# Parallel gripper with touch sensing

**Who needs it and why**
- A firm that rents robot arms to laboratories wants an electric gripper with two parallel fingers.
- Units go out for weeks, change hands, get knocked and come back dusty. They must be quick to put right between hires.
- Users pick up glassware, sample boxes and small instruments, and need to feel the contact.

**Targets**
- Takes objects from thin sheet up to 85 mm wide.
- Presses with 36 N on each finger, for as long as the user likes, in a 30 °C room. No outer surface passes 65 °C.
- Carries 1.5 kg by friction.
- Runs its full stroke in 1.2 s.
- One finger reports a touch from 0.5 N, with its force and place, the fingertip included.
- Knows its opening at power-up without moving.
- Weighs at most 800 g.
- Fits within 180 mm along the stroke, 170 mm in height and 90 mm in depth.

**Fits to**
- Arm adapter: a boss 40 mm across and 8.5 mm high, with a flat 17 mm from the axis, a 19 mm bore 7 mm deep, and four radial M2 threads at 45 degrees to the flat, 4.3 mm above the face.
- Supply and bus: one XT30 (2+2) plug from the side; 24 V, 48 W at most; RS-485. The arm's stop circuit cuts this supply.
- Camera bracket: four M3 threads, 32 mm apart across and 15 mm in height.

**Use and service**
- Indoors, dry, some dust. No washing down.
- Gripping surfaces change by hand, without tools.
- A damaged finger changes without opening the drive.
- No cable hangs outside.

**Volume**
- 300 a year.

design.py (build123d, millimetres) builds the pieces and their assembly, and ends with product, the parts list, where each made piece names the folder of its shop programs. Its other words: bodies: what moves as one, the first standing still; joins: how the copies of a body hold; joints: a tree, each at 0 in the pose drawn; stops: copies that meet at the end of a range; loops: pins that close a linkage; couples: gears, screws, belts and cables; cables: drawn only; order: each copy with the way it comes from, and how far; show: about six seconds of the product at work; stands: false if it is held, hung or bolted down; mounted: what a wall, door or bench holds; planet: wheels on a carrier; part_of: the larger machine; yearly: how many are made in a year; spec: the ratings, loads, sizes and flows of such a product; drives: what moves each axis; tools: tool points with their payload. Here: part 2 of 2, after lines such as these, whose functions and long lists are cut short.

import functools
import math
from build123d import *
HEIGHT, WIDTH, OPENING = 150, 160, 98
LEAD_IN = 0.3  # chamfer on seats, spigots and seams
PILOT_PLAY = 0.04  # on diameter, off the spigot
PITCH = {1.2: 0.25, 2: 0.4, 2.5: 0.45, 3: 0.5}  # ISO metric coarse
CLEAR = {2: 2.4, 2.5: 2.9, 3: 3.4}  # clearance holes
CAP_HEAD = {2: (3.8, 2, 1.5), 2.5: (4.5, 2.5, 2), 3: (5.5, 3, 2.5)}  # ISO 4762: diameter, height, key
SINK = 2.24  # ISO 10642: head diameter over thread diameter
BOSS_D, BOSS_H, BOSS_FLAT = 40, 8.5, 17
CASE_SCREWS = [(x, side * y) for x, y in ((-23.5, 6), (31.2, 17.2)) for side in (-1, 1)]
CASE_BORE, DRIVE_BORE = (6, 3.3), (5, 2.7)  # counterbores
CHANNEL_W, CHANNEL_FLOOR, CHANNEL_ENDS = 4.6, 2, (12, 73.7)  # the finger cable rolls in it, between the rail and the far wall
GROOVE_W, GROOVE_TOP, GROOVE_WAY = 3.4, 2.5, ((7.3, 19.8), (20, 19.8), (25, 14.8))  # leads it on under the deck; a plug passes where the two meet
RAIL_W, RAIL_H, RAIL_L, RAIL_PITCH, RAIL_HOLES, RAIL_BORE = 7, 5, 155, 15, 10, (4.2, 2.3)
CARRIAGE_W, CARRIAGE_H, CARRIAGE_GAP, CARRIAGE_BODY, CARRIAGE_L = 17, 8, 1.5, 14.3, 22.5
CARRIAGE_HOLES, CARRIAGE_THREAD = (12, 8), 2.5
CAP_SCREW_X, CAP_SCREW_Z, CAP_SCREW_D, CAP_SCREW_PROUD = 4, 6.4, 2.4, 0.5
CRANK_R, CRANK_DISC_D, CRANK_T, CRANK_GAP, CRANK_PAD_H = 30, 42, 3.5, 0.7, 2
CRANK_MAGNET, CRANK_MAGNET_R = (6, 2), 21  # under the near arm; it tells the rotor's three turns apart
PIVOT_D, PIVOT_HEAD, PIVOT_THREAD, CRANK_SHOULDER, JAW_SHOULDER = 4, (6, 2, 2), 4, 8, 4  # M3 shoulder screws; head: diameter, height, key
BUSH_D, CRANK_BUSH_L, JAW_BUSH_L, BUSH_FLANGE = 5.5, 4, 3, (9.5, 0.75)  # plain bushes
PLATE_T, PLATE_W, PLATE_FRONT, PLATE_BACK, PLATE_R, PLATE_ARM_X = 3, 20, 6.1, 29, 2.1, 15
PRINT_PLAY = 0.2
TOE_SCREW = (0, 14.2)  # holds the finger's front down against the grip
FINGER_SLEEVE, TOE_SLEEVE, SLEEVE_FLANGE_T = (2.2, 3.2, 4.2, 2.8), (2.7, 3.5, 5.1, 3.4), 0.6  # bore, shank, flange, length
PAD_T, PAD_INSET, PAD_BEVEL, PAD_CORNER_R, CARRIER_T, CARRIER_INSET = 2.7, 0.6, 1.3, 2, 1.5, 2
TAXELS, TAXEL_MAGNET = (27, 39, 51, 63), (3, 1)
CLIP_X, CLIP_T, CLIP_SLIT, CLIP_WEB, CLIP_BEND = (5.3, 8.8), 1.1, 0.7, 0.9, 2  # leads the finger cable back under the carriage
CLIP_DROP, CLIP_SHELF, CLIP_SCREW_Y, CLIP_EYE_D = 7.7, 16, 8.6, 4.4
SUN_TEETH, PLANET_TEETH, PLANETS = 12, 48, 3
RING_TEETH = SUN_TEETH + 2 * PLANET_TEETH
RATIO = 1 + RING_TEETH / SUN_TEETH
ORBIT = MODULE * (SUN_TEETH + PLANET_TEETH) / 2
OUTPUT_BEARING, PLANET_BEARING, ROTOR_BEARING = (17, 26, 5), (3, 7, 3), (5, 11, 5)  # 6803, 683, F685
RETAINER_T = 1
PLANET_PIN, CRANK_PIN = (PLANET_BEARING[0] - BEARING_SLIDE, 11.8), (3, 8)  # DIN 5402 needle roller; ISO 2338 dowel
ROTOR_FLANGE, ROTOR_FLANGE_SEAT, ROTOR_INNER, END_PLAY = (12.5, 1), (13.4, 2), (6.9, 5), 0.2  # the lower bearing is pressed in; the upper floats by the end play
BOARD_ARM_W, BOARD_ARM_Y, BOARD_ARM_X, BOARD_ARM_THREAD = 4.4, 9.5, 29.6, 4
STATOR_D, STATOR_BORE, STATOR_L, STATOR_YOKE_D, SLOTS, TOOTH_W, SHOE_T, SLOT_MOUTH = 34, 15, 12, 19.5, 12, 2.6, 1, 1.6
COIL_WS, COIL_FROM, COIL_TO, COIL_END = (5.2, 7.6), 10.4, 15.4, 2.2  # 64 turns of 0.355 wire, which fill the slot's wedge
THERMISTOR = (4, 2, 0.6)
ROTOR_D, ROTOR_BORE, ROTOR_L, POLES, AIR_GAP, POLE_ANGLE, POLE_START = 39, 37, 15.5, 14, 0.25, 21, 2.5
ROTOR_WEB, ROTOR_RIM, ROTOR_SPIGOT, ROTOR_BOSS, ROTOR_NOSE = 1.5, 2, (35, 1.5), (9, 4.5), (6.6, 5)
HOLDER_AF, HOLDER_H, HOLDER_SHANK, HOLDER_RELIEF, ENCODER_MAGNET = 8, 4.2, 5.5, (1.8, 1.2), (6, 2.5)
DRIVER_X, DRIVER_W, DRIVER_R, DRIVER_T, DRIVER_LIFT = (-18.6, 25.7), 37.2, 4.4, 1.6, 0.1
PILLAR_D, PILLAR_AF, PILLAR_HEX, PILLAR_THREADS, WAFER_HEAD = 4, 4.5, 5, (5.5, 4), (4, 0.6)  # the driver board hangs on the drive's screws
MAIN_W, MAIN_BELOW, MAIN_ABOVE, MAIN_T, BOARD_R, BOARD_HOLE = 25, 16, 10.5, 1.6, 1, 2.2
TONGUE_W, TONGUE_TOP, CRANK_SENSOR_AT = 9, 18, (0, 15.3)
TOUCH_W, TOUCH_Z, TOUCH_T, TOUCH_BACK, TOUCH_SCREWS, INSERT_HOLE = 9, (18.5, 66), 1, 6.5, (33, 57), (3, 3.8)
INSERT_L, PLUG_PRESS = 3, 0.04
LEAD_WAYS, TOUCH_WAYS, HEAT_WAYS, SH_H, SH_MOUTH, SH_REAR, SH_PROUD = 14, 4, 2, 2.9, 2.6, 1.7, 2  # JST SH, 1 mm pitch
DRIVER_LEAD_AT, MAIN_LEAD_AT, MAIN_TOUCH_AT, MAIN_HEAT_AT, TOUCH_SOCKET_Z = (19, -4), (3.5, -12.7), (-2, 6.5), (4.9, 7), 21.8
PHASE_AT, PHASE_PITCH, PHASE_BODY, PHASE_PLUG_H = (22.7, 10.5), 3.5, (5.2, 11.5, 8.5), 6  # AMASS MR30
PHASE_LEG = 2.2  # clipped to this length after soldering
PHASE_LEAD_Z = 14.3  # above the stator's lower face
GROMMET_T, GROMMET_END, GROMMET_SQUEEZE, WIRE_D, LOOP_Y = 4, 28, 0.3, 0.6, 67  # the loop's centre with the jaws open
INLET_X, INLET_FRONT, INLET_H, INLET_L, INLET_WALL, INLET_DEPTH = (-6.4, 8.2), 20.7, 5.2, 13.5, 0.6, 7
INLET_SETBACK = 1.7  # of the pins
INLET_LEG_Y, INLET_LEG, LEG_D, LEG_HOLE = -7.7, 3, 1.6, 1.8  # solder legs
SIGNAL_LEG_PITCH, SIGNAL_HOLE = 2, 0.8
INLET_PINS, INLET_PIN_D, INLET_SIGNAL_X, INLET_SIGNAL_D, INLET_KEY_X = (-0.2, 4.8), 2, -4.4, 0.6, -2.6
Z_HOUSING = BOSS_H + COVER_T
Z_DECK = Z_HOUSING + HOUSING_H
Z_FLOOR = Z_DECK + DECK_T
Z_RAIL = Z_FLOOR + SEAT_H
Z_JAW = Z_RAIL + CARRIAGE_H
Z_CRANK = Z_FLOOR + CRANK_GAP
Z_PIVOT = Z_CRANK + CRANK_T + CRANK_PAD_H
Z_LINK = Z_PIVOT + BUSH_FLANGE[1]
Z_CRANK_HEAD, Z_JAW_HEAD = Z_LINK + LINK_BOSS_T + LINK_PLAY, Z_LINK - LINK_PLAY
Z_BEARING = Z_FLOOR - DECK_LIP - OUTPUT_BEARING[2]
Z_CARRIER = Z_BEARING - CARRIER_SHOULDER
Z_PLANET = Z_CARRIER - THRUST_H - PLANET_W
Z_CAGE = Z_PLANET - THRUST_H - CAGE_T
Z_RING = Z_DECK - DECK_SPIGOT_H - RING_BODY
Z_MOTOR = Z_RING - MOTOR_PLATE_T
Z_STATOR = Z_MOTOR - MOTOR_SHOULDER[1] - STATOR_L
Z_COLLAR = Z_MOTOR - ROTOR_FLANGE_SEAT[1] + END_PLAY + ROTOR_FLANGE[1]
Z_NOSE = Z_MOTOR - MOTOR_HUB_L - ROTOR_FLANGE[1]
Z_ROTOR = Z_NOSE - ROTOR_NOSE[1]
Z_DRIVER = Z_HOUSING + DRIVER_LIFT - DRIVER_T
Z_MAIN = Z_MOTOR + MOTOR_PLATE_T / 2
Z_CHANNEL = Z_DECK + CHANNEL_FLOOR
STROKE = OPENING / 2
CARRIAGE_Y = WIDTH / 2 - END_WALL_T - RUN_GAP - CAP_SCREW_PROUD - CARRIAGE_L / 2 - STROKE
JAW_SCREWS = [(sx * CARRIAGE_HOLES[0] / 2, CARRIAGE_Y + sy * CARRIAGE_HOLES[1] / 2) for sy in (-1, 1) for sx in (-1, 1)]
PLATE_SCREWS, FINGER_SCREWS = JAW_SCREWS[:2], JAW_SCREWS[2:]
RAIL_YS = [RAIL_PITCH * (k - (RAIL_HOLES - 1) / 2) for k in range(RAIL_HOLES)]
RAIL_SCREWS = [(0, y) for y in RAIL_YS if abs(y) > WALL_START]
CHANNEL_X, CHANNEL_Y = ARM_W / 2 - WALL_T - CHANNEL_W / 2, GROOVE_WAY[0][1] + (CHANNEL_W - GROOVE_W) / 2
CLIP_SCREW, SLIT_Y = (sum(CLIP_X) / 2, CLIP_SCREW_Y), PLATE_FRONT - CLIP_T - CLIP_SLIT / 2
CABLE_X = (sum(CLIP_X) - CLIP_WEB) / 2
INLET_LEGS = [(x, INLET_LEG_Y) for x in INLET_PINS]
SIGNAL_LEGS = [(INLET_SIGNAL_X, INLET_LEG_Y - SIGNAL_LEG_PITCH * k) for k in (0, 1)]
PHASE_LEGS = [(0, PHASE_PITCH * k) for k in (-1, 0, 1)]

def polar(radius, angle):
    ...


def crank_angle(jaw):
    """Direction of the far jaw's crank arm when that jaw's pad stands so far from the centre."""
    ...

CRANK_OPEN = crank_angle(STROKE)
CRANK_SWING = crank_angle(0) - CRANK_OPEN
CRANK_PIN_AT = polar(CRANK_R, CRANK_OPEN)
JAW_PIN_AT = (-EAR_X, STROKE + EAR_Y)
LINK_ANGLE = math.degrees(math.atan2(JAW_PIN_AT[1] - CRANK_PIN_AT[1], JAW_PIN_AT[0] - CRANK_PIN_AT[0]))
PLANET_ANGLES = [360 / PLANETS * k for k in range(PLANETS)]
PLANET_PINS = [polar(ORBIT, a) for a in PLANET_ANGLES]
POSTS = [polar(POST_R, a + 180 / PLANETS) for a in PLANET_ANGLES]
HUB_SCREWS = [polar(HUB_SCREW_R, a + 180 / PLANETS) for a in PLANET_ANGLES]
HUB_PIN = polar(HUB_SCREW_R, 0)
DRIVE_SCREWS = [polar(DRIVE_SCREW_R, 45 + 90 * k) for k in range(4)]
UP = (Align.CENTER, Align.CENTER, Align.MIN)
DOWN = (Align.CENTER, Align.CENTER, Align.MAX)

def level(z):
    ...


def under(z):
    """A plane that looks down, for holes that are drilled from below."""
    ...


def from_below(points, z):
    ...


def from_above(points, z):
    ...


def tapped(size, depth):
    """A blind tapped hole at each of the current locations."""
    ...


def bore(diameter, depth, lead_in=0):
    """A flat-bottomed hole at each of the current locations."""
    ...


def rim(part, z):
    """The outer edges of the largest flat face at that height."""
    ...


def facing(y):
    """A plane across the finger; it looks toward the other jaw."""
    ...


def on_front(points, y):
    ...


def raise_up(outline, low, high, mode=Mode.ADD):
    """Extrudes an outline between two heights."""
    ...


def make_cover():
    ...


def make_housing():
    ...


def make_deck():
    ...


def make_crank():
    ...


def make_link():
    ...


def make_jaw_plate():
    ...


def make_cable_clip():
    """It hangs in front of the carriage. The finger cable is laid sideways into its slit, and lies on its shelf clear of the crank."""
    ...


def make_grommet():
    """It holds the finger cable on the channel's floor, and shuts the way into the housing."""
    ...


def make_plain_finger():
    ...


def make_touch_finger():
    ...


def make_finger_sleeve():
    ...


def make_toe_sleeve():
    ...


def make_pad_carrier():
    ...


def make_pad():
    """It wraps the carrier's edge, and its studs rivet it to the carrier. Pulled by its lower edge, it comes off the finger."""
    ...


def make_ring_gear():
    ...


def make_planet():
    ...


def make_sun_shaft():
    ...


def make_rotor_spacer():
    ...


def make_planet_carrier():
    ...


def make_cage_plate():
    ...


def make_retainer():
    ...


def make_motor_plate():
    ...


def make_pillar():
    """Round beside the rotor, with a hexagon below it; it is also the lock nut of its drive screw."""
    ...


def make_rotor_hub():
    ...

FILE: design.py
def make_magnet_holder():
    """A brass screw that clamps the rotor hub and carries the encoder's magnet in its head."""
    with BuildPart() as holder:
        with BuildSketch():
            RegularPolygon(HOLDER_AF / 2, 6, major_radius=False)
        extrude(amount=-HOLDER_H)
        Cylinder(HOLDER_RELIEF[0] / 2, HOLDER_RELIEF[1], align=UP)
        with Locations(level(HOLDER_SHANK)):
            Cylinder(2.5 / 2, HOLDER_SHANK - HOLDER_RELIEF[1], align=DOWN)  # M2.5
        chamfer(rim(holder, HOLDER_SHANK), LEAD_IN)
        with Locations(under(-HOLDER_H)):
            bore(ENCODER_MAGNET[0] + 0.05, ENCODER_MAGNET[1])
    return holder.part


# ---------------------------------------------------------------- boards

def make_driver_board():
    with BuildPart() as board:
        with BuildSketch():
            with Locations((sum(DRIVER_X) / 2, 0)):
                RectangleRounded(DRIVER_X[1] - DRIVER_X[0], DRIVER_W, DRIVER_R)
            with Locations(DRIVE_SCREWS):
                Circle(BOARD_HOLE / 2, mode=Mode.SUBTRACT)
            with Locations(INLET_LEGS + [(PHASE_AT[0] + x, PHASE_AT[1] + y) for x, y in PHASE_LEGS]):
                Circle(LEG_HOLE / 2, mode=Mode.SUBTRACT)
            with Locations(SIGNAL_LEGS):
                Circle(SIGNAL_HOLE / 2, mode=Mode.SUBTRACT)
        extrude(amount=DRIVER_T)
    return board.part


def make_main_board():
    with BuildPart() as board:
        with BuildSketch() as outline:
            with Locations((0, (MAIN_ABOVE - MAIN_BELOW) / 2)):
                Rectangle(MAIN_W, MAIN_ABOVE + MAIN_BELOW)
            Rectangle(TONGUE_W, TONGUE_TOP, align=(Align.CENTER, Align.MIN))
            fillet(outline.vertices(), BOARD_R)
            with Locations((-BOARD_ARM_Y, 0), (BOARD_ARM_Y, 0)):
                Circle(BOARD_HOLE / 2, mode=Mode.SUBTRACT)
        extrude(amount=MAIN_T)
    return board.part


def make_touch_board():
    with BuildPart() as board:
        with BuildSketch():
            with Locations((0, sum(TOUCH_Z) / 2)):
                RectangleRounded(TOUCH_W, TOUCH_Z[1] - TOUCH_Z[0], BOARD_R)
            with Locations([(0, z) for z in TOUCH_SCREWS]):
                Circle(CLEAR[2] / 2, mode=Mode.SUBTRACT)
        extrude(amount=TOUCH_T)
    return board.part


# ---------------------------------------------------------------- bought units

def make_stator_core():
    with BuildPart() as core:
        with BuildSketch():
            Circle(STATOR_D / 2)
            Circle(STATOR_D / 2 - SHOE_T, mode=Mode.SUBTRACT)
            with PolarLocations(STATOR_D / 2, SLOTS, 180 / SLOTS):
                Rectangle(4 * SHOE_T, SLOT_MOUTH, mode=Mode.SUBTRACT)
            with PolarLocations(0, SLOTS):
                Rectangle((STATOR_D - SHOE_T) / 2, TOOTH_W, align=(Align.MIN, Align.CENTER))
            Circle(STATOR_YOKE_D / 2)
            Circle(STATOR_BORE / 2, mode=Mode.SUBTRACT)
        extrude(amount=STATOR_L)
    return core.part


def make_stator_coil():
    with BuildPart() as coil:
        for radius, width in zip((COIL_FROM, COIL_TO), COIL_WS):
            with BuildSketch(Plane.YZ.offset(radius)):
                with Locations((0, STATOR_L / 2)):
                    RectangleRounded(width, STATOR_L + 2 * COIL_END, COIL_END)
        loft(ruled=True)
        Box(STATOR_D, TOOTH_W, STATOR_L, align=UP, mode=Mode.SUBTRACT)
    return coil.part


def make_thermistor():
    """A flat NTC, bonded on the end of a coil."""
    with BuildPart() as thermistor:
        Box(*THERMISTOR, align=(Align.MAX, Align.CENTER, Align.MIN))
    return thermistor.part


def make_rotor_ring():
    with BuildPart() as rotor:
        with Locations((0, 0, POLE_START)), PolarLocations(0, POLES):
            Cylinder(ROTOR_D / 2, STATOR_L, POLE_ANGLE, align=None)
        Hole(STATOR_D / 2 + AIR_GAP)
        with BuildSketch():
            Circle(ROTOR_D / 2)
            Circle(ROTOR_BORE / 2, mode=Mode.SUBTRACT)
        extrude(amount=ROTOR_L)
    return rotor.part


def make_bearing_ring(size, outer):
    """One ring of a shielded ball bearing; balls and shields are left out"""
    inside, outside, width = size
    split = inside + 0.32 * (outside - inside)
    with BuildPart() as ring:
        Cylinder((outside if outer else split) / 2, width, align=UP)
        if outer:
            chamfer(ring.edges().filter_by(GeomType.CIRCLE), LEAD_IN)
        Hole((split + 0.1 if outer else inside) / 2)
    return ring.part


def make_flanged_ring(size, flange, inner, outer):
    """One ring of a flanged bearing, standing on its inner ring with the flange below."""
    with BuildPart() as ring:
        if outer:
            with Locations((0, 0, (inner[1] - size[2]) / 2)):
                Cylinder(size[1] / 2, size[2], align=UP)
                Cylinder(flange[0] / 2, flange[1], align=UP)
        else:
            Cylinder(inner[0] / 2, inner[1], align=UP)
        Hole((inner[0] + 0.1 if outer else size[0]) / 2)
    return ring.part


def make_bush(length, flange=None):
    with BuildPart() as bush:
        Cylinder(BUSH_D / 2, length, align=UP)
        chamfer(rim(bush, length), LEAD_IN)
        if flange:
            Cylinder(flange[0] / 2, flange[1], align=UP)
        Hole((PIVOT_D + PILOT_PLAY / 2) / 2)
    return bush.part


def rail_section(play=0.0):
    with BuildSketch() as section:
        Rectangle(RAIL_W + 2 * play, RAIL_H + play, align=(Align.CENTER, Align.MIN))
        with Locations([(side * (RAIL_W / 2 + 0.15), RAIL_H - 1.6) for side in (-1, 1)]):
            Circle(0.8 - play, mode=Mode.SUBTRACT)
    return Plane.XZ * section.sketch


def make_rail():
    with BuildPart() as rail:
        extrude(rail_section(), RAIL_L / 2, both=True)
        with Locations([(0, y, RAIL_H) for y in RAIL_YS]):
            bore(CLEAR[2], RAIL_H)
            bore(*RAIL_BORE)
    return rail.part


def make_carriage():
    with BuildPart() as carriage:
        with Locations((0, 0, CARRIAGE_H)):
            Box(CARRIAGE_W, CARRIAGE_BODY, CARRIAGE_H - CARRIAGE_GAP, align=DOWN)
            with GridLocations(*CARRIAGE_HOLES, 2, 2):
                tapped(2, CARRIAGE_THREAD)
        extrude(rail_section(PILOT_PLAY), CARRIAGE_L, both=True, mode=Mode.SUBTRACT)
    return carriage.part


def make_carriage_cap():
    with BuildPart() as cap:
        with Locations((0, CARRIAGE_BODY / 2, CARRIAGE_GAP)):
            Box(CARRIAGE_W - 0.4, (CARRIAGE_L - CARRIAGE_BODY) / 2, CARRIAGE_H - CARRIAGE_GAP - 0.2, align=(Align.CENTER, Align.MIN, Align.MIN))
        extrude(rail_section(PRINT_PLAY), CARRIAGE_L, both=True, mode=Mode.SUBTRACT)
        with Locations([Plane(origin=(side * CAP_SCREW_X, CARRIAGE_L / 2, CAP_SCREW_Z), z_dir=(0, 1, 0)) for side in (-1, 1)]):
            bore(CAP_SCREW_D / 2, (CARRIAGE_L - CARRIAGE_BODY) / 2)
    return cap.part


def make_cap_stud():
    with BuildPart() as stud:
        Cylinder(CAP_SCREW_D / 2, CAP_SCREW_PROUD, align=UP)
        fillet(rim(stud, CAP_SCREW_PROUD), LEAD_IN)
        Cylinder(CAP_SCREW_D / 4, (CARRIAGE_L - CARRIAGE_BODY) / 2, align=DOWN)
        with Locations(level(CAP_SCREW_PROUD)):
            bore(CAP_SCREW_D / 3, LEAD_IN)
    return stud.part


def make_inlet_shell():
    """Its origin is the board's, at the board's upper face."""
    left, right = INLET_X
    with BuildPart() as shell:
        with Locations((left, -INLET_FRONT, 0)):
            Box(right - left, INLET_L, INLET_H, align=Align.MIN)
        with BuildSketch(facing(-INLET_FRONT)):
            with Locations((left + INLET_WALL, INLET_WALL)):
                RectangleRounded(right - left - 2 * INLET_WALL, INLET_H - 2 * INLET_WALL, LEAD_IN, align=Align.MIN)
            with Locations((INLET_KEY_X, INLET_WALL), (INLET_KEY_X, INLET_H - INLET_WALL)):
                Rectangle(INLET_WALL, 2, mode=Mode.SUBTRACT)
            with Locations((sum(INLET_PINS) / 2, INLET_H - INLET_WALL)):
                Circle(INLET_WALL, mode=Mode.SUBTRACT)
        extrude(amount=-INLET_DEPTH, mode=Mode.SUBTRACT)
        with Locations(on_front([(x, INLET_H / 2) for x in INLET_PINS], -INLET_FRONT)):
            bore(INLET_PIN_D, INLET_L)
        with Locations(on_front([(INLET_SIGNAL_X, INLET_H / 2 + side) for side in (-1, 1)], INLET_DEPTH - INLET_FRONT)):
            Cylinder(INLET_SIGNAL_D / 2, INLET_DEPTH / 2, align=UP)
        with Locations(from_above(INLET_LEGS, INLET_H / 2)):
            bore(LEG_D, INLET_H)
        with Locations(SIGNAL_LEGS):
            Cylinder(INLET_SIGNAL_D / 2, INLET_LEG, align=DOWN)
    return shell.part


def make_inlet_pin():
    with BuildPart() as pin:
        Cylinder(INLET_PIN_D / 2, INLET_L - INLET_SETBACK, align=DOWN)
        fillet(rim(pin, 0), INLET_WALL)
        with Locations(Plane.XZ.location * Pos(0, INLET_SETBACK - INLET_FRONT - INLET_LEG_Y)):
            Cylinder(LEG_D / 2, INLET_H / 2 + INLET_LEG, align=UP)
    return pin.part


def make_socket(ways):
    """JST SH, side entry, with its mouth toward -y."""
    with BuildPart() as socket:
        with Locations((0, -SH_MOUTH, 0)):
            Box(ways + 2, SH_MOUTH + SH_REAR, SH_H, align=(Align.CENTER, Align.MIN, Align.MIN))
        with Locations((0, -SH_MOUTH, 0.7)):
            Box(ways + 0.6, 3, SH_H - 1.1, align=(Align.CENTER, Align.MIN, Align.MIN), mode=Mode.SUBTRACT)
    return socket.part


def make_plug(ways):
    """JST SHR; the nose stands off centre, which keys it."""
    with BuildPart() as plug:
        with Locations((0, -SH_MOUTH, 0.7)):
            Box(ways + 0.6 + PLUG_PRESS, 3, SH_H - 1.1, align=(Align.CENTER, Align.MIN, Align.MIN))
        with Locations((0, -SH_MOUTH, 0.1)):
            Box(ways + 2, SH_PROUD, SH_H - 0.1, align=(Align.CENTER, Align.MAX, Align.MIN))
    return plug.part


def phase_section(inset):
    """AMASS MR30: round at one end and square at the other, which keys it."""
    with BuildSketch() as section:
        Rectangle(PHASE_BODY[0] - 2 * inset, PHASE_BODY[1] - 2 * inset)
        fillet(section.vertices().group_by(Axis.Y)[-1], 2.4 - inset)
    return section.sketch


def make_phase_socket():
    with BuildPart() as socket:
        raise_up(phase_section(0), 0, PHASE_BODY[2])
        raise_up(phase_section(INLET_WALL), PHASE_BODY[2] - PHASE_PLUG_H, PHASE_BODY[2], Mode.SUBTRACT)
        with Locations(PHASE_LEGS):
            Cylinder(LEG_D / 2, PHASE_LEG, align=DOWN)
    return socket.part


def make_phase_plug():
    with BuildPart() as plug:
        raise_up(phase_section(0), 0, PHASE_PLUG_H)
        raise_up(phase_section(INLET_WALL - PLUG_PRESS / 2), -PHASE_PLUG_H, 0)
    return plug.part


def make_insert():
    with BuildPart() as insert:
        Cylinder(INSERT_HOLE[0] / 2, INSERT_L, align=DOWN)
        Hole(2 / 2)  # M2
    return insert.part


def make_socket_screw(size, length, head=None, shoulder=None):
    diameter, height, key = head or CAP_HEAD[size]
    with BuildPart() as screw:
        Cylinder(diameter / 2, height, align=UP)
        fillet(rim(screw, height), size / 8)
        Cylinder(size / 2, length, align=DOWN)
        chamfer(rim(screw, -length), size / 8)
        if shoulder:
            Cylinder(shoulder[0] / 2, shoulder[1], align=DOWN)
        with BuildSketch(level(height)):
            RegularPolygon(key / 2, 6, major_radius=False)
        extrude(amount=-0.55 * height, mode=Mode.SUBTRACT)
    return screw.part


def make_pivot_screw(shoulder):
    return make_socket_screw(3, shoulder + PIVOT_THREAD, PIVOT_HEAD, (PIVOT_D - PILOT_PLAY / 2, shoulder))


def make_sunk_screw(size, length):
    with BuildPart() as screw:
        Cone(size / 2, SINK * size / 2, (SINK - 1) * size / 2, align=DOWN)
        Cylinder(size / 2, length, align=DOWN)
        chamfer(rim(screw, -length), size / 10)
        with BuildSketch():
            RegularPolygon(size / 3, 6, major_radius=False)
        extrude(amount=-0.3 * size, mode=Mode.SUBTRACT)
    return screw.part


def make_pan_screw(size, length, head=None):
    head = head or (2 * size, 0.8 * size)
    with BuildPart() as screw:
        Cylinder(head[0] / 2, head[1], align=UP)
        fillet(rim(screw, head[1]), head[1] / 2)
        Cylinder(size / 2, length, align=DOWN)
        chamfer(rim(screw, -length), size / 8)
        with Locations(level(head[1])), PolarLocations(0, 2, angular_range=180):
            Box(size, size / 4, head[1] / 2, align=DOWN, mode=Mode.SUBTRACT)
    return screw.part


def make_pin(diameter, length):
    """A dowel, a needle roller or a disc magnet."""
    with BuildPart() as pin:
        Cylinder(diameter / 2, length, align=UP)
        chamfer(pin.edges().filter_by(GeomType.CIRCLE), min(diameter, 2 * length) / 10)
    return pin.part


# ---------------------------------------------------------------- places

ENDS = (Location(), Rot(0, 0, 180))  # far, near
CRANK = Rot(0, 0, CRANK_OPEN)
JAWS = [end * Pos(0, STROKE, Z_JAW) for end in ENDS]
CARRIAGES = [end * Pos(0, STROKE + CARRIAGE_Y, Z_RAIL) for end in ENDS]
FLIP = Rot(180, 0, 0)
DRIVER_TOP = Pos(0, 0, Z_DRIVER + DRIVER_T)
MAIN = Plane(origin=(BOARD_ARM_X + MAIN_T, 0, Z_MAIN), x_dir=(0, -1, 0), z_dir=(-1, 0, 0)).location
TOUCH = JAWS[0] * facing(TOUCH_BACK).location
LEAD_SOCKETS = [DRIVER_TOP * Pos(*DRIVER_LEAD_AT) * Rot(0, 0, 90), MAIN * Pos(*MAIN_LEAD_AT, MAIN_T)]
TOUCH_SOCKETS = [MAIN * Pos(*MAIN_TOUCH_AT, MAIN_T) * Rot(0, 0, -90), TOUCH * Pos(0, TOUCH_SOCKET_Z) * Rot(0, 180, 0)]
HEAT_SOCKET = MAIN * Pos(*MAIN_HEAT_AT, MAIN_T)
COIL_TOP = Pos(COIL_TO, 0, Z_STATOR + STATOR_L + COIL_END)
# The ring's first gap lies on +x; the carrier's angle and the tooth counts turn the planets and the sun into mesh.
PLANET_PLACES = [Pos(*polar(ORBIT, CRANK_OPEN + a), Z_PLANET) * Rot(0, 0, (CRANK_OPEN + a) * (1 - RING_TEETH / PLANET_TEETH)) for a in PLANET_ANGLES]
ROTOR = Rot(0, 0, CRANK_OPEN * RATIO + 180 / SUN_TEETH)
PLANET_BEARINGS = [place * Pos(0, 0, k * PLANET_BEARING[2]) for place in PLANET_PLACES for k in (0, 1)]
ROTOR_BEARINGS = [Pos(0, 0, Z_COLLAR) * FLIP, Pos(0, 0, Z_NOSE)]
CAP_STUDS = [place * Plane(origin=(side * CAP_SCREW_X, CARRIAGE_L / 2, CAP_SCREW_Z), z_dir=(0, 1, 0)).location for carriage in CARRIAGES for place in (carriage * end for end in ENDS) for side in (-1, 1)]


def copies(piece, places):
    return [place * piece for place in places]


if __name__ == "__main__":
    assembly = Compound(children=[
        Pos(0, 0, Z_DECK) * make_deck(),  # Deck-1
        Pos(0, 0, Z_HOUSING) * make_housing(),  # Housing-1
        Location() * make_cover(),  # Cover-1
        *copies(make_socket_screw(3, 12), from_above(CASE_SCREWS, Z_FLOOR - CASE_BORE[1])),  # Deck screw
        *copies(make_sunk_screw(3, 10), from_below(CASE_SCREWS, BOSS_H)),  # Cover screw
        Pos(0, 0, Z_BEARING) * make_bearing_ring(OUTPUT_BEARING, True),  # Output bearing outer ring-1
        Pos(0, 0, Z_BEARING) * make_bearing_ring(OUTPUT_BEARING, False),  # Output bearing inner ring-1
        Pos(0, 0, Z_BEARING - RETAINER_T) * make_retainer(),  # Retainer-1
        Pos(0, 0, Z_RING) * make_ring_gear(),  # Ring gear-1
        CRANK * Pos(0, 0, Z_CARRIER) * make_planet_carrier(),  # Planet carrier-1
        CRANK * Pos(0, 0, Z_CAGE) * make_cage_plate(),  # Cage plate-1
        *copies(make_sunk_screw(2, 6), [CRANK * place for place in from_below(POSTS, Z_CAGE)]),  # Cage screw
        *copies(make_pin(*PLANET_PIN), [CRANK * place for place in from_above(PLANET_PINS, Z_CAGE)]),  # Planet pin
        *copies(make_planet(), PLANET_PLACES),  # Planet
        *copies(make_bearing_ring(PLANET_BEARING, True), PLANET_BEARINGS),  # Planet bearing outer ring
        *copies(make_bearing_ring(PLANET_BEARING, False), PLANET_BEARINGS),  # Planet bearing inner ring
        Pos(0, 0, Z_MOTOR) * make_motor_plate(),  # Motor plate-1
        *copies(make_socket_screw(2.5, 25), from_above(DRIVE_SCREWS, Z_FLOOR - DRIVE_BORE[1])),  # Drive screw
        Pos(0, 0, Z_STATOR) * make_stator_core(),  # Stator core-1
        *copies(make_stator_coil(), [Pos(0, 0, Z_STATOR) * place for place in PolarLocations(0, SLOTS)]),  # Stator coil
        COIL_TOP * make_thermistor(),  # Thermistor-1
        *copies(make_flanged_ring(ROTOR_BEARING, ROTOR_FLANGE, ROTOR_INNER, True), ROTOR_BEARINGS),  # Rotor bearing outer ring
        *copies(make_flanged_ring(ROTOR_BEARING, ROTOR_FLANGE, ROTOR_INNER, False), ROTOR_BEARINGS),  # Rotor bearing inner ring
        Pos(0, 0, Z_NOSE + ROTOR_INNER[1]) * make_rotor_spacer(),  # Rotor spacer-1
        ROTOR * Pos(0, 0, Z_COLLAR) * make_sun_shaft(),  # Sun shaft-1
        ROTOR * Pos(0, 0, Z_ROTOR) * make_rotor_hub(),  # Rotor hub-1
        ROTOR * Pos(0, 0, Z_ROTOR + ROTOR_RIM) * make_rotor_ring(),  # Rotor ring-1
        ROTOR * Pos(0, 0, Z_ROTOR) * make_magnet_holder(),  # Magnet holder-1
        Pos(0, 0, Z_ROTOR - HOLDER_H) * make_pin(*ENCODER_MAGNET),  # Encoder magnet-1

        CRANK * Pos(0, 0, Z_CRANK) * make_crank(),  # Crank-1
        CRANK * Pos(*HUB_PIN, Z_CRANK + CRANK_T - CRANK_PIN[1]) * make_pin(*CRANK_PIN),  # Crank dowel-1
        *copies(make_sunk_screw(3, 10), [CRANK * place for place in from_above(HUB_SCREWS, Z_CRANK + CRANK_T)]),  # Crank screw
        CRANK * Pos(-CRANK_MAGNET_R, 0, Z_CRANK) * make_pin(*CRANK_MAGNET),  # Crank magnet-1
        *copies(make_link(), [end * Pos(*CRANK_PIN_AT, Z_LINK) * Rot(0, 0, LINK_ANGLE) for end in ENDS]),  # Link
        *copies(make_bush(CRANK_BUSH_L, BUSH_FLANGE), [end * Pos(*CRANK_PIN_AT, Z_PIVOT) for end in ENDS]),  # Crank bush
        *copies(make_bush(JAW_BUSH_L), [end * Pos(*JAW_PIN_AT, Z_LINK) for end in ENDS]),  # Jaw bush
        *copies(make_pivot_screw(CRANK_SHOULDER), [end * Pos(*CRANK_PIN_AT, Z_CRANK_HEAD) for end in ENDS]),  # Crank pivot screw
        *copies(make_pivot_screw(JAW_SHOULDER), [end * Pos(*JAW_PIN_AT, Z_JAW_HEAD) * FLIP for end in ENDS]),  # Jaw pivot screw
        Pos(0, 0, Z_RAIL) * make_rail(),  # Rail-1
        *copies(make_socket_screw(2, 6), from_above(RAIL_SCREWS, Z_RAIL + RAIL_H - RAIL_BORE[1])),  # Rail screw
        *copies(make_carriage(), CARRIAGES),  # Carriage
        *copies(make_carriage_cap(), [carriage * end for carriage in CARRIAGES for end in ENDS]),  # Carriage cap
        *copies(make_cap_stud(), CAP_STUDS),  # Carriage cap stud
        *copies(make_jaw_plate(), JAWS),  # Jaw plate
        *copies(make_sunk_screw(2, 5), [jaw * place for jaw in JAWS for place in from_above(PLATE_SCREWS, PLATE_T)]),  # Plate screw
        JAWS[0] * make_touch_finger(),  # Touch finger-1
        JAWS[1] * make_plain_finger(),  # Plain finger-1
        *copies(make_finger_sleeve(), [jaw * place for jaw in JAWS for place in from_above(FINGER_SCREWS, PLATE_T)]),  # Finger sleeve
        *copies(make_toe_sleeve(), [jaw * Pos(*TOE_SCREW, PLATE_T) for jaw in JAWS]),  # Toe sleeve
        *copies(make_socket_screw(2, 8), [jaw * place for jaw in JAWS for place in from_above(FINGER_SCREWS, PLATE_T + FINGER_SLEEVE[3])]),  # Finger screw
        *copies(make_socket_screw(2.5, 6), [jaw * Pos(*TOE_SCREW, PLATE_T + TOE_SLEEVE[3]) for jaw in JAWS]),  # Toe screw
        JAWS[0] * make_cable_clip(),  # Cable clip-1
        JAWS[0] * Pos(*CLIP_SCREW, PLATE_T + CLIP_T) * make_pan_screw(2, 4),  # Clip screw-1
        *copies(make_pad_carrier(), JAWS),  # Pad carrier
        *copies(make_pad(), JAWS),  # Pad
        *copies(make_pin(*TAXEL_MAGNET), [JAWS[0] * place for place in on_front([(0, z) for z in TAXELS], PAD_T - CARRIER_T + TAXEL_MAGNET[1])]),  # Touch magnet
        TOUCH * make_touch_board(),  # Touch board-1
        *copies(make_insert(), [TOUCH * Pos(0, z) for z in TOUCH_SCREWS]),  # Insert
        *copies(make_pan_screw(2, 4), [TOUCH * Pos(0, z, TOUCH_T) for z in TOUCH_SCREWS]),  # Touch board screw
        Pos(0, 0, Z_DRIVER) * make_driver_board(),  # Driver board-1
        *copies(make_pillar(), [DRIVER_TOP * Pos(x, y) for x, y in DRIVE_SCREWS]),  # Pillar
        *copies(make_pan_screw(2, 5, WAFER_HEAD), from_below(DRIVE_SCREWS, Z_DRIVER)),  # Driver board screw
        MAIN * make_main_board(),  # Main board-1
        *copies(make_pan_screw(2, 5), [MAIN * Pos(side * BOARD_ARM_Y, 0) * FLIP for side in (-1, 1)]),  # Main board screw
        DRIVER_TOP * make_inlet_shell(),  # Inlet socket-1
        *copies(make_inlet_pin(), [DRIVER_TOP * place for place in on_front([(x, INLET_H / 2) for x in INLET_PINS], INLET_SETBACK - INLET_FRONT)]),  # Inlet pin
        DRIVER_TOP * Pos(*PHASE_AT) * make_phase_socket(),  # Phase socket-1
        DRIVER_TOP * Pos(*PHASE_AT, PHASE_BODY[2]) * make_phase_plug(),  # Phase plug-1
        *copies(make_socket(LEAD_WAYS), LEAD_SOCKETS),  # Drive lead socket
        *copies(make_plug(LEAD_WAYS), LEAD_SOCKETS),  # Drive lead plug
        *copies(make_socket(TOUCH_WAYS), TOUCH_SOCKETS),  # Touch socket
        *copies(make_plug(TOUCH_WAYS), TOUCH_SOCKETS),  # Touch plug
        HEAT_SOCKET * make_socket(HEAT_WAYS),  # Thermistor socket-1
        HEAT_SOCKET * make_plug(HEAT_WAYS),  # Thermistor plug-1
        Pos(0, 0, Z_CHANNEL + WIRE_D) * make_grommet(),  # Grommet-1
    ])


# ---------------------------------------------------------------- product

def named(piece, *numbers):
    return [f"{piece}-{n}" for n in numbers]


def first(piece, count):
    return named(piece, *range(1, count + 1))


def at(place, x=0, y=0, z=0):
    return [round(v, 2) for v in (place * Pos(x, y, z)).position]


def made(folder, material, finish, **more):
    return {"folder": folder, "material": material, "finish": finish, **more}


def bought(name, finish, material, grams, **more):
    return {"bought": name, "finish": finish, "material": material, "grams": grams, **more}


def thread(size, start, end, male=False):
    return {"male": male, "d": size, "pitch": PITCH[size], "from": list(start), "to": list(end)}


def put(names, way, travel, **more):
    return {"put": [names] if isinstance(names, str) else names, "from": list(way), "travel": travel, **more}


def bearing(kind, number):
    return [f"{kind} bearing outer ring-{number}", f"{kind} bearing inner ring-{number}"]


ABOVE, BELOW = (0, 0, 1), (0, 0, -1)
BLACK, AL6061, AL7075, GEAR_STEEL = "#2e2e30 anodised aluminium", "aluminium 6061-T6", "aluminium 7075-T6", "case-hardening steel 16MnCr5"
GUIDE, INLET = "miniature ball guide IKO LWL7, rail 155 with two carriages, 4.7 N m in pitch", "AMASS XT30 (2+2) PW-M socket, 15 A"
FLANGED = "flanged ball bearing F685-2RS 5 x 11 x 5"
STATOR = "frameless brushless motor stator 34 x 12, 12 slots, class F, with NTC thermistor, 24 V, 3.3 ohm, 2 A, 0.26 N m"
WINDING_OHMS, RATED_AMPS, VOLTS = 3.3, 2, 24  # between two phases, cold
GRIP, GRIP_Z, RATED = 36, 42, 2.45  # N on each finger, at the middle of the pad; N m at the crank
SIDES, FINGERS = (("far", 1), ("near", 2)), ((1, "Touch finger-1"), (2, "Plain finger-1"))


def torque_limit(jaw):
    """The crank's angle from open, and the torque that presses each finger with GRIP there."""
    lever = 0.1 / math.radians(crank_angle(jaw - 0.05) - crank_angle(jaw + 0.05))
    return [round(crank_angle(jaw) - CRANK_OPEN, 1), round(2 * GRIP * lever / 1000, 2)]


def jaw_parts(n):
    return [f"Carriage-{n}", *named("Carriage cap", 2 * n - 1, 2 * n), *named("Carriage cap stud", *range(4 * n - 3, 4 * n + 1))]


def finger_screws(n):
    return [*named("Finger screw", 2 * n - 1, 2 * n), f"Toe screw-{n}"]


def sleeves(n):
    return [*named("Finger sleeve", 2 * n - 1, 2 * n), f"Toe sleeve-{n}"]


def plate_screws(n):
    return named("Plate screw", 2 * n - 1, 2 * n)


def phase_lead(k):
    """From the end of a coil, bonded under the motor plate where it crosses the rotor's rim, and down into the plug."""
    y = PHASE_AT[1] + PHASE_PITCH * (k - 1)
    angle = math.degrees(math.atan2(y, PHASE_AT[0]))
    top, z = Z_DRIVER + DRIVER_T + PHASE_BODY[2] + PHASE_PLUG_H, Z_STATOR + PHASE_LEAD_Z
    out, reach = [*polar(1, angle), 0], math.hypot(PHASE_AT[0], y)
    return {"d": 1.2, "finish": ("red rubber", "yellow rubber", "black rubber")[k], "through": [
        ["frame", [*polar(COIL_TO, angle), z], out], ["frame", [*polar(reach - 4.5, angle), z], out],
        ["frame", [PHASE_AT[0], y, z - 4.5], [0, 0, -1]], ["frame", [PHASE_AT[0], y, top], [0, 0, -1]]]}


def drive_wire(k):
    """One wire of the flat drive lead: out under the bulge and up; both ends are plugged in before the housing goes on."""
    across, back = k - (LEAD_WAYS - 1) / 2, -SH_MOUTH - SH_PROUD
    start, end = at(LEAD_SOCKETS[0], across, back, SH_H / 2), at(LEAD_SOCKETS[1], -across, back, SH_H / 2)
    return {"d": 0.8, "finish": "red rubber" if k == 0 else "grey rubber", "through": [
        ["frame", start, [1, 0, 0]], ["frame", [end[0] + 0.5, start[1], start[2] + 0.6], [1, 0, 0.3]],
        ["frame", [end[0] + 2.5, start[1], start[2] + 4], [-0.3, 0, 1]], ["frame", end, [0, 0, 1]]]}


def heat_wire(k):
    """From the thermistor, bonded under the motor plate where it crosses the rotor's rim, and up into the plug."""
    across = k - (HEAT_WAYS - 1) / 2
    start, end = at(COIL_TOP, 0, across, THERMISTOR[2] / 2), at(HEAT_SOCKET, -across, -SH_MOUTH - SH_PROUD, SH_H / 2)
    return {"d": WIRE_D, "finish": "white rubber", "through": [
        ["frame", start, [1, 0, 0]], ["frame", [ROTOR_D / 2 + 1, start[1], start[2] + 0.5], [1, 0, 0]], ["frame", end, [0, 0, 1]]]}


def finger_wire(k):
    """One wire of the finger cable, a high-flex ribbon whose wires are parted at both ends, where its plugs are already on.

    It runs from the main board along the groove, under the grommet, round a loop of R6 that rolls in the channel, and through the clip up into the finger."""
    pole = k - (TOUCH_WAYS - 1) / 2
    start, end = (at(socket, way * pole, -SH_MOUTH - SH_PROUD, SH_H / 2) for socket, way in zip(TOUCH_SOCKETS, (-1, -1)))
    across, low, high = pole * WIRE_D, Z_CHANNEL + WIRE_D / 2, Z_JAW - CLIP_DROP
    x, y, groove = CABLE_X + across, GROOVE_WAY[0][1] + across, Z_DECK + GROOVE_TOP / 2
    points = [
        ("frame", start, (0, 1, 0)), ("frame", (GROOVE_WAY[1][0], y, groove), (-1, 0, 0)), ("frame", (CHANNEL_ENDS[0], y, groove), (-1, 0, 0)),
        ("frame", (x, CHANNEL_Y + CHANNEL_W / 2, low), (0, 1, 0)), ("frame", (x, LOOP_Y - STROKE / 2, low), (0, 1, 0)),
        ("frame", (x, LOOP_Y, low), (0, 1, 0)), ("far jaw", (x, LOOP_Y, high), (0, -1, 0)),
        ("far jaw", (x, STROKE + SLIT_Y + CLIP_BEND, high), (0, -1, 0)), ("far jaw", (x, STROKE + SLIT_Y, high + CLIP_BEND), (0, 0, 1)),
        ("far jaw", (x, STROKE + SLIT_Y, Z_JAW + PLATE_T), (0, 0, 1)), ("far jaw", end, (0, 0, 1))]
    return {"d": WIRE_D, "finish": "black rubber", "through": [[body, [round(v, 2) for v in point], list(way)] for body, point, way in points]}


product = {
    "name": "Brushless tactile parallel gripper",
    "yearly": 300,
    "pieces": {
        "Deck": made("deck", AL6061, BLACK),
        "Housing": made("housing", AL6061, BLACK),
        "Cover": made("cover", AL6061, BLACK),
        "Crank": made("crank", AL7075, BLACK),
        "Link": made("link", AL7075, BLACK),
        "Jaw plate": made("jaw_plate", AL7075, BLACK),
        "Touch finger": made("touch_finger", "PA12", "#323234 plastic"),
        "Plain finger": made("plain_finger", "PA12", "#323234 plastic"),
        "Finger sleeve": made("finger_sleeve", "brass C360", "brass"),
        "Toe sleeve": made("toe_sleeve", "brass C360", "brass"),
        "Cable clip": made("cable_clip", "PA12", "#323234 plastic"),
        "Grommet": made("grommet", "rubber EPDM", "black rubber"),
        "Pad carrier": made("pad_carrier", "aluminium 5052-H32", "aluminium"),
        "Pad": made("pad", "silicone", "black rubber"),
        "Ring gear": made("ring_gear", "alloy steel 42CrMo4", "steel"),
        "Planet": made("planet", GEAR_STEEL, "steel"),
        "Sun shaft": made("sun_shaft", GEAR_STEEL, "steel"),
        "Planet carrier": made("planet_carrier", AL7075, "aluminium"),
        "Cage plate": made("cage_plate", AL7075, "aluminium"),
        "Retainer": made("retainer", "stainless steel 304", "stainless steel"),
        "Motor plate": made("motor_plate", AL6061, "aluminium"),
        "Pillar": made("pillar", "brass C360", "brass"),
        "Rotor hub": made("rotor_hub", AL7075, "aluminium"),
        "Rotor spacer": made("rotor_spacer", AL7075, "aluminium"),
        "Magnet holder": made("magnet_holder", "brass C360", "brass", threads=[thread(2.5, (0, 0, HOLDER_RELIEF[1]), (0, 0, HOLDER_SHANK), True)]),
        "Driver board": made("driver_board", "FR4", "green plastic"),
        "Main board": made("main_board", "FR4", "green plastic"),
        "Touch board": made("touch_board", "FR4", "green plastic"),
        "Stator core": bought(STATOR, "steel", "electrical steel", 36),
        "Stator coil": bought(STATOR, "copper", "copper", 2),
        "Thermistor": bought(STATOR, "black plastic", "PA6", 0.02),
        "Rotor ring": bought("frameless brushless motor rotor 39 x 15.5, 14 poles", "steel", "steel", 25),
        "Rail": bought(GUIDE, "stainless steel", "stainless steel 420", 34),
        "Carriage": bought(GUIDE, "blackened steel", "stainless steel 420", 8.5, threads=[thread(2, (x, y - CARRIAGE_Y, CARRIAGE_H), (x, y - CARRIAGE_Y, CARRIAGE_H - CARRIAGE_THREAD)) for x, y in JAW_SCREWS]),
        "Carriage cap": bought(GUIDE, "black plastic", "acetal (POM)", 0.5, threads=[thread(1.2, (side * CAP_SCREW_X, CARRIAGE_L / 2, CAP_SCREW_Z), (side * CAP_SCREW_X, CARRIAGE_BODY / 2, CAP_SCREW_Z)) for side in (-1, 1)]),
        # The screws of the end caps run on into the carriage; they are drawn only as far as the cap
        "Carriage cap stud": bought(GUIDE, "stainless steel", "stainless steel 304", 0.06, threads=[thread(1.2, (0, 0, 0), (0, 0, (CARRIAGE_BODY - CARRIAGE_L) / 2), True)]),
        "Output bearing outer ring": {"bought": "BEARING 6803"},
        "Output bearing inner ring": {"bought": "BEARING 6803"},
        "Planet bearing outer ring": {"bought": "BEARING 683"},
        "Planet bearing inner ring": {"bought": "BEARING 683"},
        "Rotor bearing outer ring": bought(FLANGED, "steel", "bearing steel 100Cr6", 1.5),
        "Rotor bearing inner ring": bought(FLANGED, "steel", "bearing steel 100Cr6", 0.7),
        "Crank bush": bought("flanged plain bush iglidur GFM-0405-04, 4 x 5.5 x 4", "#2e2e30 plastic", "PA6-GF30", 0.12),
        "Jaw bush": bought("PTFE-lined plain bush 0403DU, 4 x 5.5 x 3", "zinc steel", "steel DC01", 0.25),
        **{name: bought(f"precision shoulder screw 4 x {shoulder}, M3, low head", "stainless steel", "stainless steel 303", grams, threads=[thread(3, (0, 0, -shoulder), (0, 0, -shoulder - PIVOT_THREAD), True)])
           for name, shoulder, grams in (("Crank pivot screw", CRANK_SHOULDER, 1.4), ("Jaw pivot screw", JAW_SHOULDER, 1))},
        "Deck screw": {"bought": "ISO4762 M3x12", "finish": "stainless steel"},
        "Cover screw": {"bought": "ISO10642 M3x10", "finish": "blackened steel"},
        "Drive screw": {"bought": "ISO4762 M2.5x25", "finish": "stainless steel"},
        "Cage screw": {"bought": "ISO10642 M2x6"},
        "Crank screw": {"bought": "ISO10642 M3x10", "finish": "blackened steel"},
        "Rail screw": {"bought": "ISO4762 M2x6", "finish": "stainless steel"},
        "Finger screw": {"bought": "ISO4762 M2x8", "finish": "stainless steel"},
        "Toe screw": {"bought": "ISO4762 M2.5x6", "finish": "stainless steel"},
        "Plate screw": {"bought": "ISO10642 M2x5", "finish": "blackened steel"},
        "Touch board screw": {"bought": "ISO7045 M2x4", "finish": "stainless steel"},
        "Clip screw": {"bought": "ISO7045 M2x4", "finish": "stainless steel"},
        "Insert": {"bought": "INSERT M2x3"},
        "Driver board screw": bought("M2x5 wafer head screw", "zinc steel", "bolt steel 23MnB4", 0.15, threads=[thread(2, (0, 0, 0), (0, 0, -5), True)]),
        "Main board screw": {"bought": "ISO7045 M2x5"},
        "Planet pin": bought("DIN 5402 needle roller 3 x 11.8, sorted 8 to 10 um under size", "steel", "bearing steel 100Cr6", 0.65),
        "Crank dowel": {"bought": "ISO2338 3x8"},
        "Encoder magnet": {"bought": "MAGNET 6x2.5"},  # magnetised across its diameter
        "Crank magnet": {"bought": "MAGNET 6x2"},
        "Touch magnet": {"bought": "MAGNET 3x1"},
        "Inlet socket": bought(INLET, "black plastic", "PA6", 0.9),
        "Inlet pin": bought(INLET, "chrome", "brass", 0.35),
        "Phase socket": bought("AMASS MR30PB-M socket, 3 poles, 15 A", "yellow plastic", "PA6", 1.2),
        "Phase plug": bought("AMASS MR30-F plug, 3 poles, 15 A", "yellow plastic", "PA6", 1.4),
        "Drive lead socket": bought("JST SM14B-SRSS-TB socket, 14 poles, 1 A", "white plastic", "PA6", 0.3),
        "Drive lead plug": bought("JST SHR-14V-S plug, 14 poles, 1 A", "white plastic", "PA6", 0.2),
        "Touch socket": bought("JST SM04B-SRSS-TB socket, 4 poles, 1 A", "white plastic", "PA6", 0.1),
        "Touch plug": bought("JST SHR-04V-S plug, 4 poles, 1 A", "white plastic", "PA6", 0.1),
        "Thermistor socket": bought("JST SM02B-SRSS-TB socket, 2 poles, 1 A", "white plastic", "PA6", 0.07),
        "Thermistor plug": bought("JST SHR-02V-S plug, 2 poles, 1 A", "white plastic", "PA6", 0.05),
    },
    "bodies": {
        "frame": ["Deck-1"],
        "crank": ["Crank-1", "Planet carrier-1", "Cage plate-1", "Crank dowel-1", "Output bearing inner ring-1", *first("Cage screw", 3), *first("Planet pin", 3), *first("Crank screw", 3),
                  *first("Planet bearing inner ring", 6), *first("Crank pivot screw", 2), "Crank magnet-1"],
        "rotor": ["Sun shaft-1", "Rotor hub-1", "Rotor ring-1", "Magnet holder-1", "Encoder magnet-1", "Rotor spacer-1", *first("Rotor bearing inner ring", 2)],
        **{f"planet {n}": [f"Planet-{n}", *named("Planet bearing outer ring", 2 * n - 1, 2 * n)] for n in (1, 2, 3)},
        **{f"{side} link": [f"Link-{n}", f"Crank bush-{n}", f"Jaw bush-{n}"] for side, n in SIDES},
        "far jaw": [*jaw_parts(1), *plate_screws(1), *finger_screws(1), "Jaw plate-1", "Touch finger-1", "Pad carrier-1", "Pad-1", "Jaw pivot screw-1", *sleeves(1),
                    "Touch board-1", "Touch socket-2", "Touch plug-2", "Cable clip-1", "Clip screw-1", *first("Touch magnet", 4), *first("Touch board screw", 2), *first("Insert", 2)],
        "near jaw": [*jaw_parts(2), *plate_screws(2), *finger_screws(2), "Jaw plate-2", "Plain finger-1", "Pad carrier-2", "Pad-2", "Jaw pivot screw-2", *sleeves(2)],
    },
    # Pivot, crank, cage, plate, finger, toe and rail screws and the magnet holder go in with medium threadlocker, which has no join of its own
    "joins": [
        ["Output bearing outer ring-1", "Deck-1", "press"],
        ["Output bearing inner ring-1", "Planet carrier-1", "press"],
        ["Crank dowel-1", "Planet carrier-1", "press"],
        *[[pin, "Planet carrier-1", "press"] for pin in first("Planet pin", 3)],
        *[[f"Planet bearing outer ring-{n + 1}", f"Planet-{n // 2 + 1}", "glue"] for n in range(6)],  # retaining compound, which leaves the balls their play
        *[[f"{kind} bush-{n}", f"Link-{n}", "press"] for kind in ("Crank", "Jaw") for n in (1, 2)],
        ["Rotor bearing outer ring-2", "Motor plate-1", "press"],
        ["Stator core-1", "Motor plate-1", "glue"],
        ["Rotor ring-1", "Rotor hub-1", "glue"],
        ["Encoder magnet-1", "Magnet holder-1", "glue"],
        ["Crank magnet-1", "Crank-1", "glue"],
        *[[sleeve, finger, "glue"] for n, finger in FINGERS for sleeve in sleeves(n)],
        *[[f"Pad-{n}", f"Pad carrier-{n}", "overmould"] for n in (1, 2)],
        *[[f"Pad-{n}", finger, "snap"] for n, finger in FINGERS],
        *[[magnet, "Pad carrier-1", "glue"] for magnet in first("Touch magnet", 4)],
        *[[socket, "Driver board-1", "solder"] for socket in ("Inlet socket-1", "Phase socket-1", "Drive lead socket-1")],
        *[[socket, "Main board-1", "solder"] for socket in ("Drive lead socket-2", "Touch socket-1", "Thermistor socket-1")],
        ["Touch socket-2", "Touch board-1", "solder"],
        ["Phase plug-1", "Phase socket-1", "press"],  # the plugs hold by their sprung contacts and pull out by hand
        *[[f"{kind} plug-{n}", f"{kind} socket-{n}", "press"] for kind in ("Drive lead", "Touch") for n in (1, 2)],
        ["Thermistor plug-1", "Thermistor socket-1", "press"],
        *[[insert, "Touch finger-1", "press"] for insert in first("Insert", 2)],  # knurled, and set hot into the nylon
        ["Grommet-1", "Deck-1", "glue"],
    ],
    "joints": [
        {"name": "crank", "type": "hinge", "on": "frame", "moves": "crank", "at": [0, 0, Z_BEARING], "axis": [0, 0, 1], "range": [0, round(CRANK_SWING, 1)]},
        {"name": "rotor", "type": "hinge", "on": "frame", "moves": "rotor", "at": [0, 0, Z_STATOR], "axis": [0, 0, 1]},
        *[{"name": f"planet {n + 1}", "type": "hinge", "on": "crank", "moves": f"planet {n + 1}", "at": list(place.position), "axis": [0, 0, 1]} for n, place in enumerate(PLANET_PLACES)],
        *[{"name": f"{side} link", "type": "hinge", "on": "crank", "moves": f"{side} link", "at": list((ENDS[n - 1] * Pos(*CRANK_PIN_AT, Z_LINK)).position), "axis": [0, 0, 1]} for side, n in SIDES],
        *[{"name": f"{side} jaw", "type": "slide", "on": "frame", "moves": f"{side} jaw", "at": at(CARRIAGES[n - 1]), "axis": [0, 2 * n - 3, 0], "range": [0, STROKE]} for side, n in SIDES],
    ],
    "stops": [{"joint": "crank", "at": 0, "between": ["Jaw plate-1", "Deck-1"]}, {"joint": "crank", "at": round(CRANK_SWING, 1), "between": ["Pad-1", "Pad-2"]}],
    "loops": [{"between": [f"{side} link", f"{side} jaw"], "at": list((ENDS[n - 1] * Pos(*JAW_PIN_AT, Z_LINK)).position), "axis": [0, 0, 1]} for side, n in SIDES],
    "couples": [
        *[{"follows": f"planet {n}", "drive": "crank", "ratio": -RING_TEETH / PLANET_TEETH, "between": [f"Planet-{n}", "Ring gear-1"], "planet": True} for n in (1, 2, 3)],
        {"follows": "rotor", "drive": "crank", "ratio": RATIO, "between": ["Sun shaft-1", "Planet-1"], "planet": True},
    ],
    # 0.26 N m at 2 A, through 10:1 at 95%, estimated from the winding. The bridge's hardware current limit makes this the peak too; without it the motor would reach 0.55 N m at 4.3 A.
    # The controller keeps the torque under "limit" (crank angle, N m), which is 36 N on each finger: 1.25 N m open and shut, 2.25 at mid stroke.
    # It samples two phase currents in every PWM period and cuts the bridge at 1.2 times the current for that torque. Near mid stroke this would be 2.16 A, so there the hardware limit acts first.
    # 36 N pitches a carriage with 1.7 N m from the pad's middle and 2.8 from its tip.
    "drives": [{"joint": "crank", "by": ["Stator core-1", "Rotor ring-1"], "rated": RATED, "peak": RATED, "speed": 120, "brake": False,
                "limit": [torque_limit(STROKE * k / 10) for k in range(10, -1, -1)]}],
    "tools": [{"on": "Pad-1", "at": at(JAWS[0], z=GRIP_Z), "payload_kg": 1.5}],
    #        3.3 V, 0.15 A comes from the converter on the main board; the encoder has a 3.3 V, 50 mA regulator on the driver board, rated for 40 V.
    # Motor: DRV8316 bridge on the driver board (8 A peak), with a hardware current limit at 2 A that works without the controller, by three phase leads and the MR30 plug. There is no brake and no fan.
    # Thermistor: on a coil, by two wires to the main board; the controller lowers the current from 100 C, and stops at 120 C.
    # Encoder: MT6701 on the driver board, under the magnet; it and the bridge reach the controller by the drive lead.
    # Crank sensor: MLX90395 on the main board's tongue, under the crank's magnet. It tells which turn the rotor is in, so the opening is known at power-up.
    # Touch sensors: four MLX90395 on the touch board, on the controller's I2C bus by the four-wire finger cable.
    # Bus: RS-485 from the inlet's two small pins, by the drive lead to the transceiver on the main board.
    "cables": [*map(phase_lead, range(3)), *map(heat_wire, range(HEAT_WAYS)), *map(drive_wire, range(LEAD_WAYS)), *map(finger_wire, range(TOUCH_WAYS))],
    "order": [
        put("Deck-1", ABOVE, 30),
        put(bearing("Output", 1), BELOW, 15),
        put("Retainer-1", BELOW, 10),
        *[{"group": f"planet {n}", "steps": [put(f"Planet-{n}", ABOVE, 10), put(bearing("Planet", 2 * n - 1), BELOW, 8), put(bearing("Planet", 2 * n), ABOVE, 8)]} for n in (1, 2, 3)],
        {"group": "carrier", "steps": [
            put("Planet carrier-1", ABOVE, 20),
            put(first("Planet pin", 3), BELOW, 15),
            put("Crank dowel-1", ABOVE, 10),
            *[put(f"@planet {n}", BELOW, 12) for n in (1, 2, 3)],
            put("Cage plate-1", BELOW, 6),
            put(first("Cage screw", 3), BELOW, 10)]},
        put("@carrier", BELOW, 25),
        put("Ring gear-1", BELOW, 20),
        {"group": "rotor", "steps": [put("Rotor hub-1", ABOVE, 10), put("Rotor ring-1", ABOVE, 10)]},
        {"group": "magnet", "steps": [put("Magnet holder-1", ABOVE, 10), put("Encoder magnet-1", BELOW, 6)]},
        {"group": "shaft", "steps": [put("Sun shaft-1", ABOVE, 10), put(bearing("Rotor", 1), BELOW, 22), put("Rotor spacer-1", BELOW, 16)]},
        {"group": "main board", "steps": [
            put("Main board-1", (1, 0, 0), 10),
            put(["Drive lead socket-2", "Touch socket-1", "Thermistor socket-1"], (-1, 0, 0), 6),
            {"put": ["Thermistor plug-1"], "path": [[0, 0, -4], [-6, 0, 0]]},
            put("Drive lead plug-2", BELOW, 6)]},  # both leads stay on the board while it is screwed on
        {"group": "motor", "steps": [
            put("Motor plate-1", ABOVE, 25),
            put(bearing("Rotor", 2), BELOW, 10),
            put(["Stator core-1", *first("Stator coil", SLOTS), "Thermistor-1"], BELOW, 20),
            put("@shaft", ABOVE, 30),
            put("@rotor", BELOW, 22),
            put("@magnet", BELOW, 10),
            put("@main board", (1, 0, 0), 15),
            put(first("Main board screw", 2), (1, 0, 0), 10)]},
        put("@motor", BELOW, 15),
        put(first("Drive screw", 4), ABOVE, 28),
        put("Touch plug-1", (0, 1, 0), 4),  # it comes down through the channel and the groove, with its cable on
        put("Grommet-1", ABOVE, 10),
        {"group": "crank", "steps": [put("Crank-1", ABOVE, 10), put("Crank magnet-1", BELOW, 6)]},
        put("@crank", ABOVE, 20),
        put(first("Crank screw", 3), ABOVE, 15),
        put(first("Pillar", 4), BELOW, 30),
        {"group": "driver board", "steps": [
            put("Driver board-1", ABOVE, 10),
            put(["Inlet socket-1", *first("Inlet pin", 2)], ABOVE, 8),
            put(["Phase socket-1", "Drive lead socket-1"], ABOVE, 10)]},
        put("@driver board", BELOW, 20),
        put(first("Driver board screw", 4), BELOW, 8),
        put("Phase plug-1", ABOVE, 7),
        put("Drive lead plug-1", (1, 0, 0), 6),
        put("Housing-1", BELOW, 45),
        put(first("Deck screw", 4), ABOVE, 20),
        put("Cover-1", BELOW, 10),
        put(first("Cover screw", 4), BELOW, 15),
        put(["Rail-1", *jaw_parts(1), *jaw_parts(2)], ABOVE, 15),
        put(first("Rail screw", 6), ABOVE, 12, aside={name: [0, (2 * n - 3) * STROKE, 0] for n in (1, 2) for name in jaw_parts(n)}),
        *[step for side, n in SIDES for step in (
            {"group": f"{side} link", "steps": [put(f"Link-{n}", ABOVE, 10), put([f"Crank bush-{n}", f"Jaw bush-{n}"], BELOW, 6)]},
            put(f"@{side} link", ABOVE, 12),
            put(f"Crank pivot screw-{n}", ABOVE, 16),
            put(f"Jaw plate-{n}", ABOVE, 10),
            put(plate_screws(n), ABOVE, 8),
            put(f"Jaw pivot screw-{n}", BELOW, 12))],
        put("Cable clip-1", (0, -1, 0), 14),
        put("Clip screw-1", ABOVE, 8),
        {"group": "touch board", "steps": [put("Touch board-1", (0, -1, 0), 6), put("Touch socket-2", (0, 1, 0), 6)]},
        {"group": "far finger", "steps": [
            put("Touch finger-1", ABOVE, 10),
            put(sleeves(1), ABOVE, 75),
            put(first("Insert", 2), (0, -1, 0), 10),
            put("@touch board", (0, -1, 0), 12),
            put(first("Touch board screw", 2), (0, -1, 0), 10)]},
        {"group": "near finger", "steps": [put("Plain finger-1", ABOVE, 10), put(sleeves(2), ABOVE, 75)]},
        *[step for side, n in SIDES for step in (put(f"@{side} finger", ABOVE, 10), put(finger_screws(n), ABOVE, 75))],
        {"put": ["Touch plug-2"], "path": [[0, 0, -4], [0, -10, 0]]},  # the finger has been lowered over it, and it is reached from the front
        {"group": "touch pad", "steps": [put("Pad carrier-1", (0, 1, 0), 6), put("Pad-1", (0, -1, 0), 8), put(first("Touch magnet", 4), (0, 1, 0), 8)]},
        {"group": "plain pad", "steps": [put("Pad carrier-2", (0, -1, 0), 6), put("Pad-2", (0, 1, 0), 8)]},
        put("@touch pad", (0, -1, 0), 8),
        put("@plain pad", (0, 1, 0), 8),
    ],
    "show": [
        {"move": {"crank": round(CRANK_SWING, 1)}, "seconds": 1.6},
        {"move": {"crank": 40}, "seconds": 1.2},
        {"move": {"crank": 70}, "seconds": 1.4},
        {"move": {"crank": 0}, "seconds": 1.6},
    ],
    "mounted": ["Cover-1"],
    "stands": False,
    "part_of": "robot arm",
    "spec": {"size": [None, WIDTH, HEIGHT], "grams": 690, "volts": VOLTS, "watts": 48,
             "work": [{"drive": "crank", "by": "motor", "out": "far jaw", "travel": STROKE, "newtons": GRIP, "rated": 1000 * RATED}],
             "loads": [{"on": f"Pad-{n}", "newtons": GRIP, "way": [0, 3 - 2 * n, 0], "at": at(JAWS[n - 1], z=GRIP_Z)} for n in (1, 2)]},
}
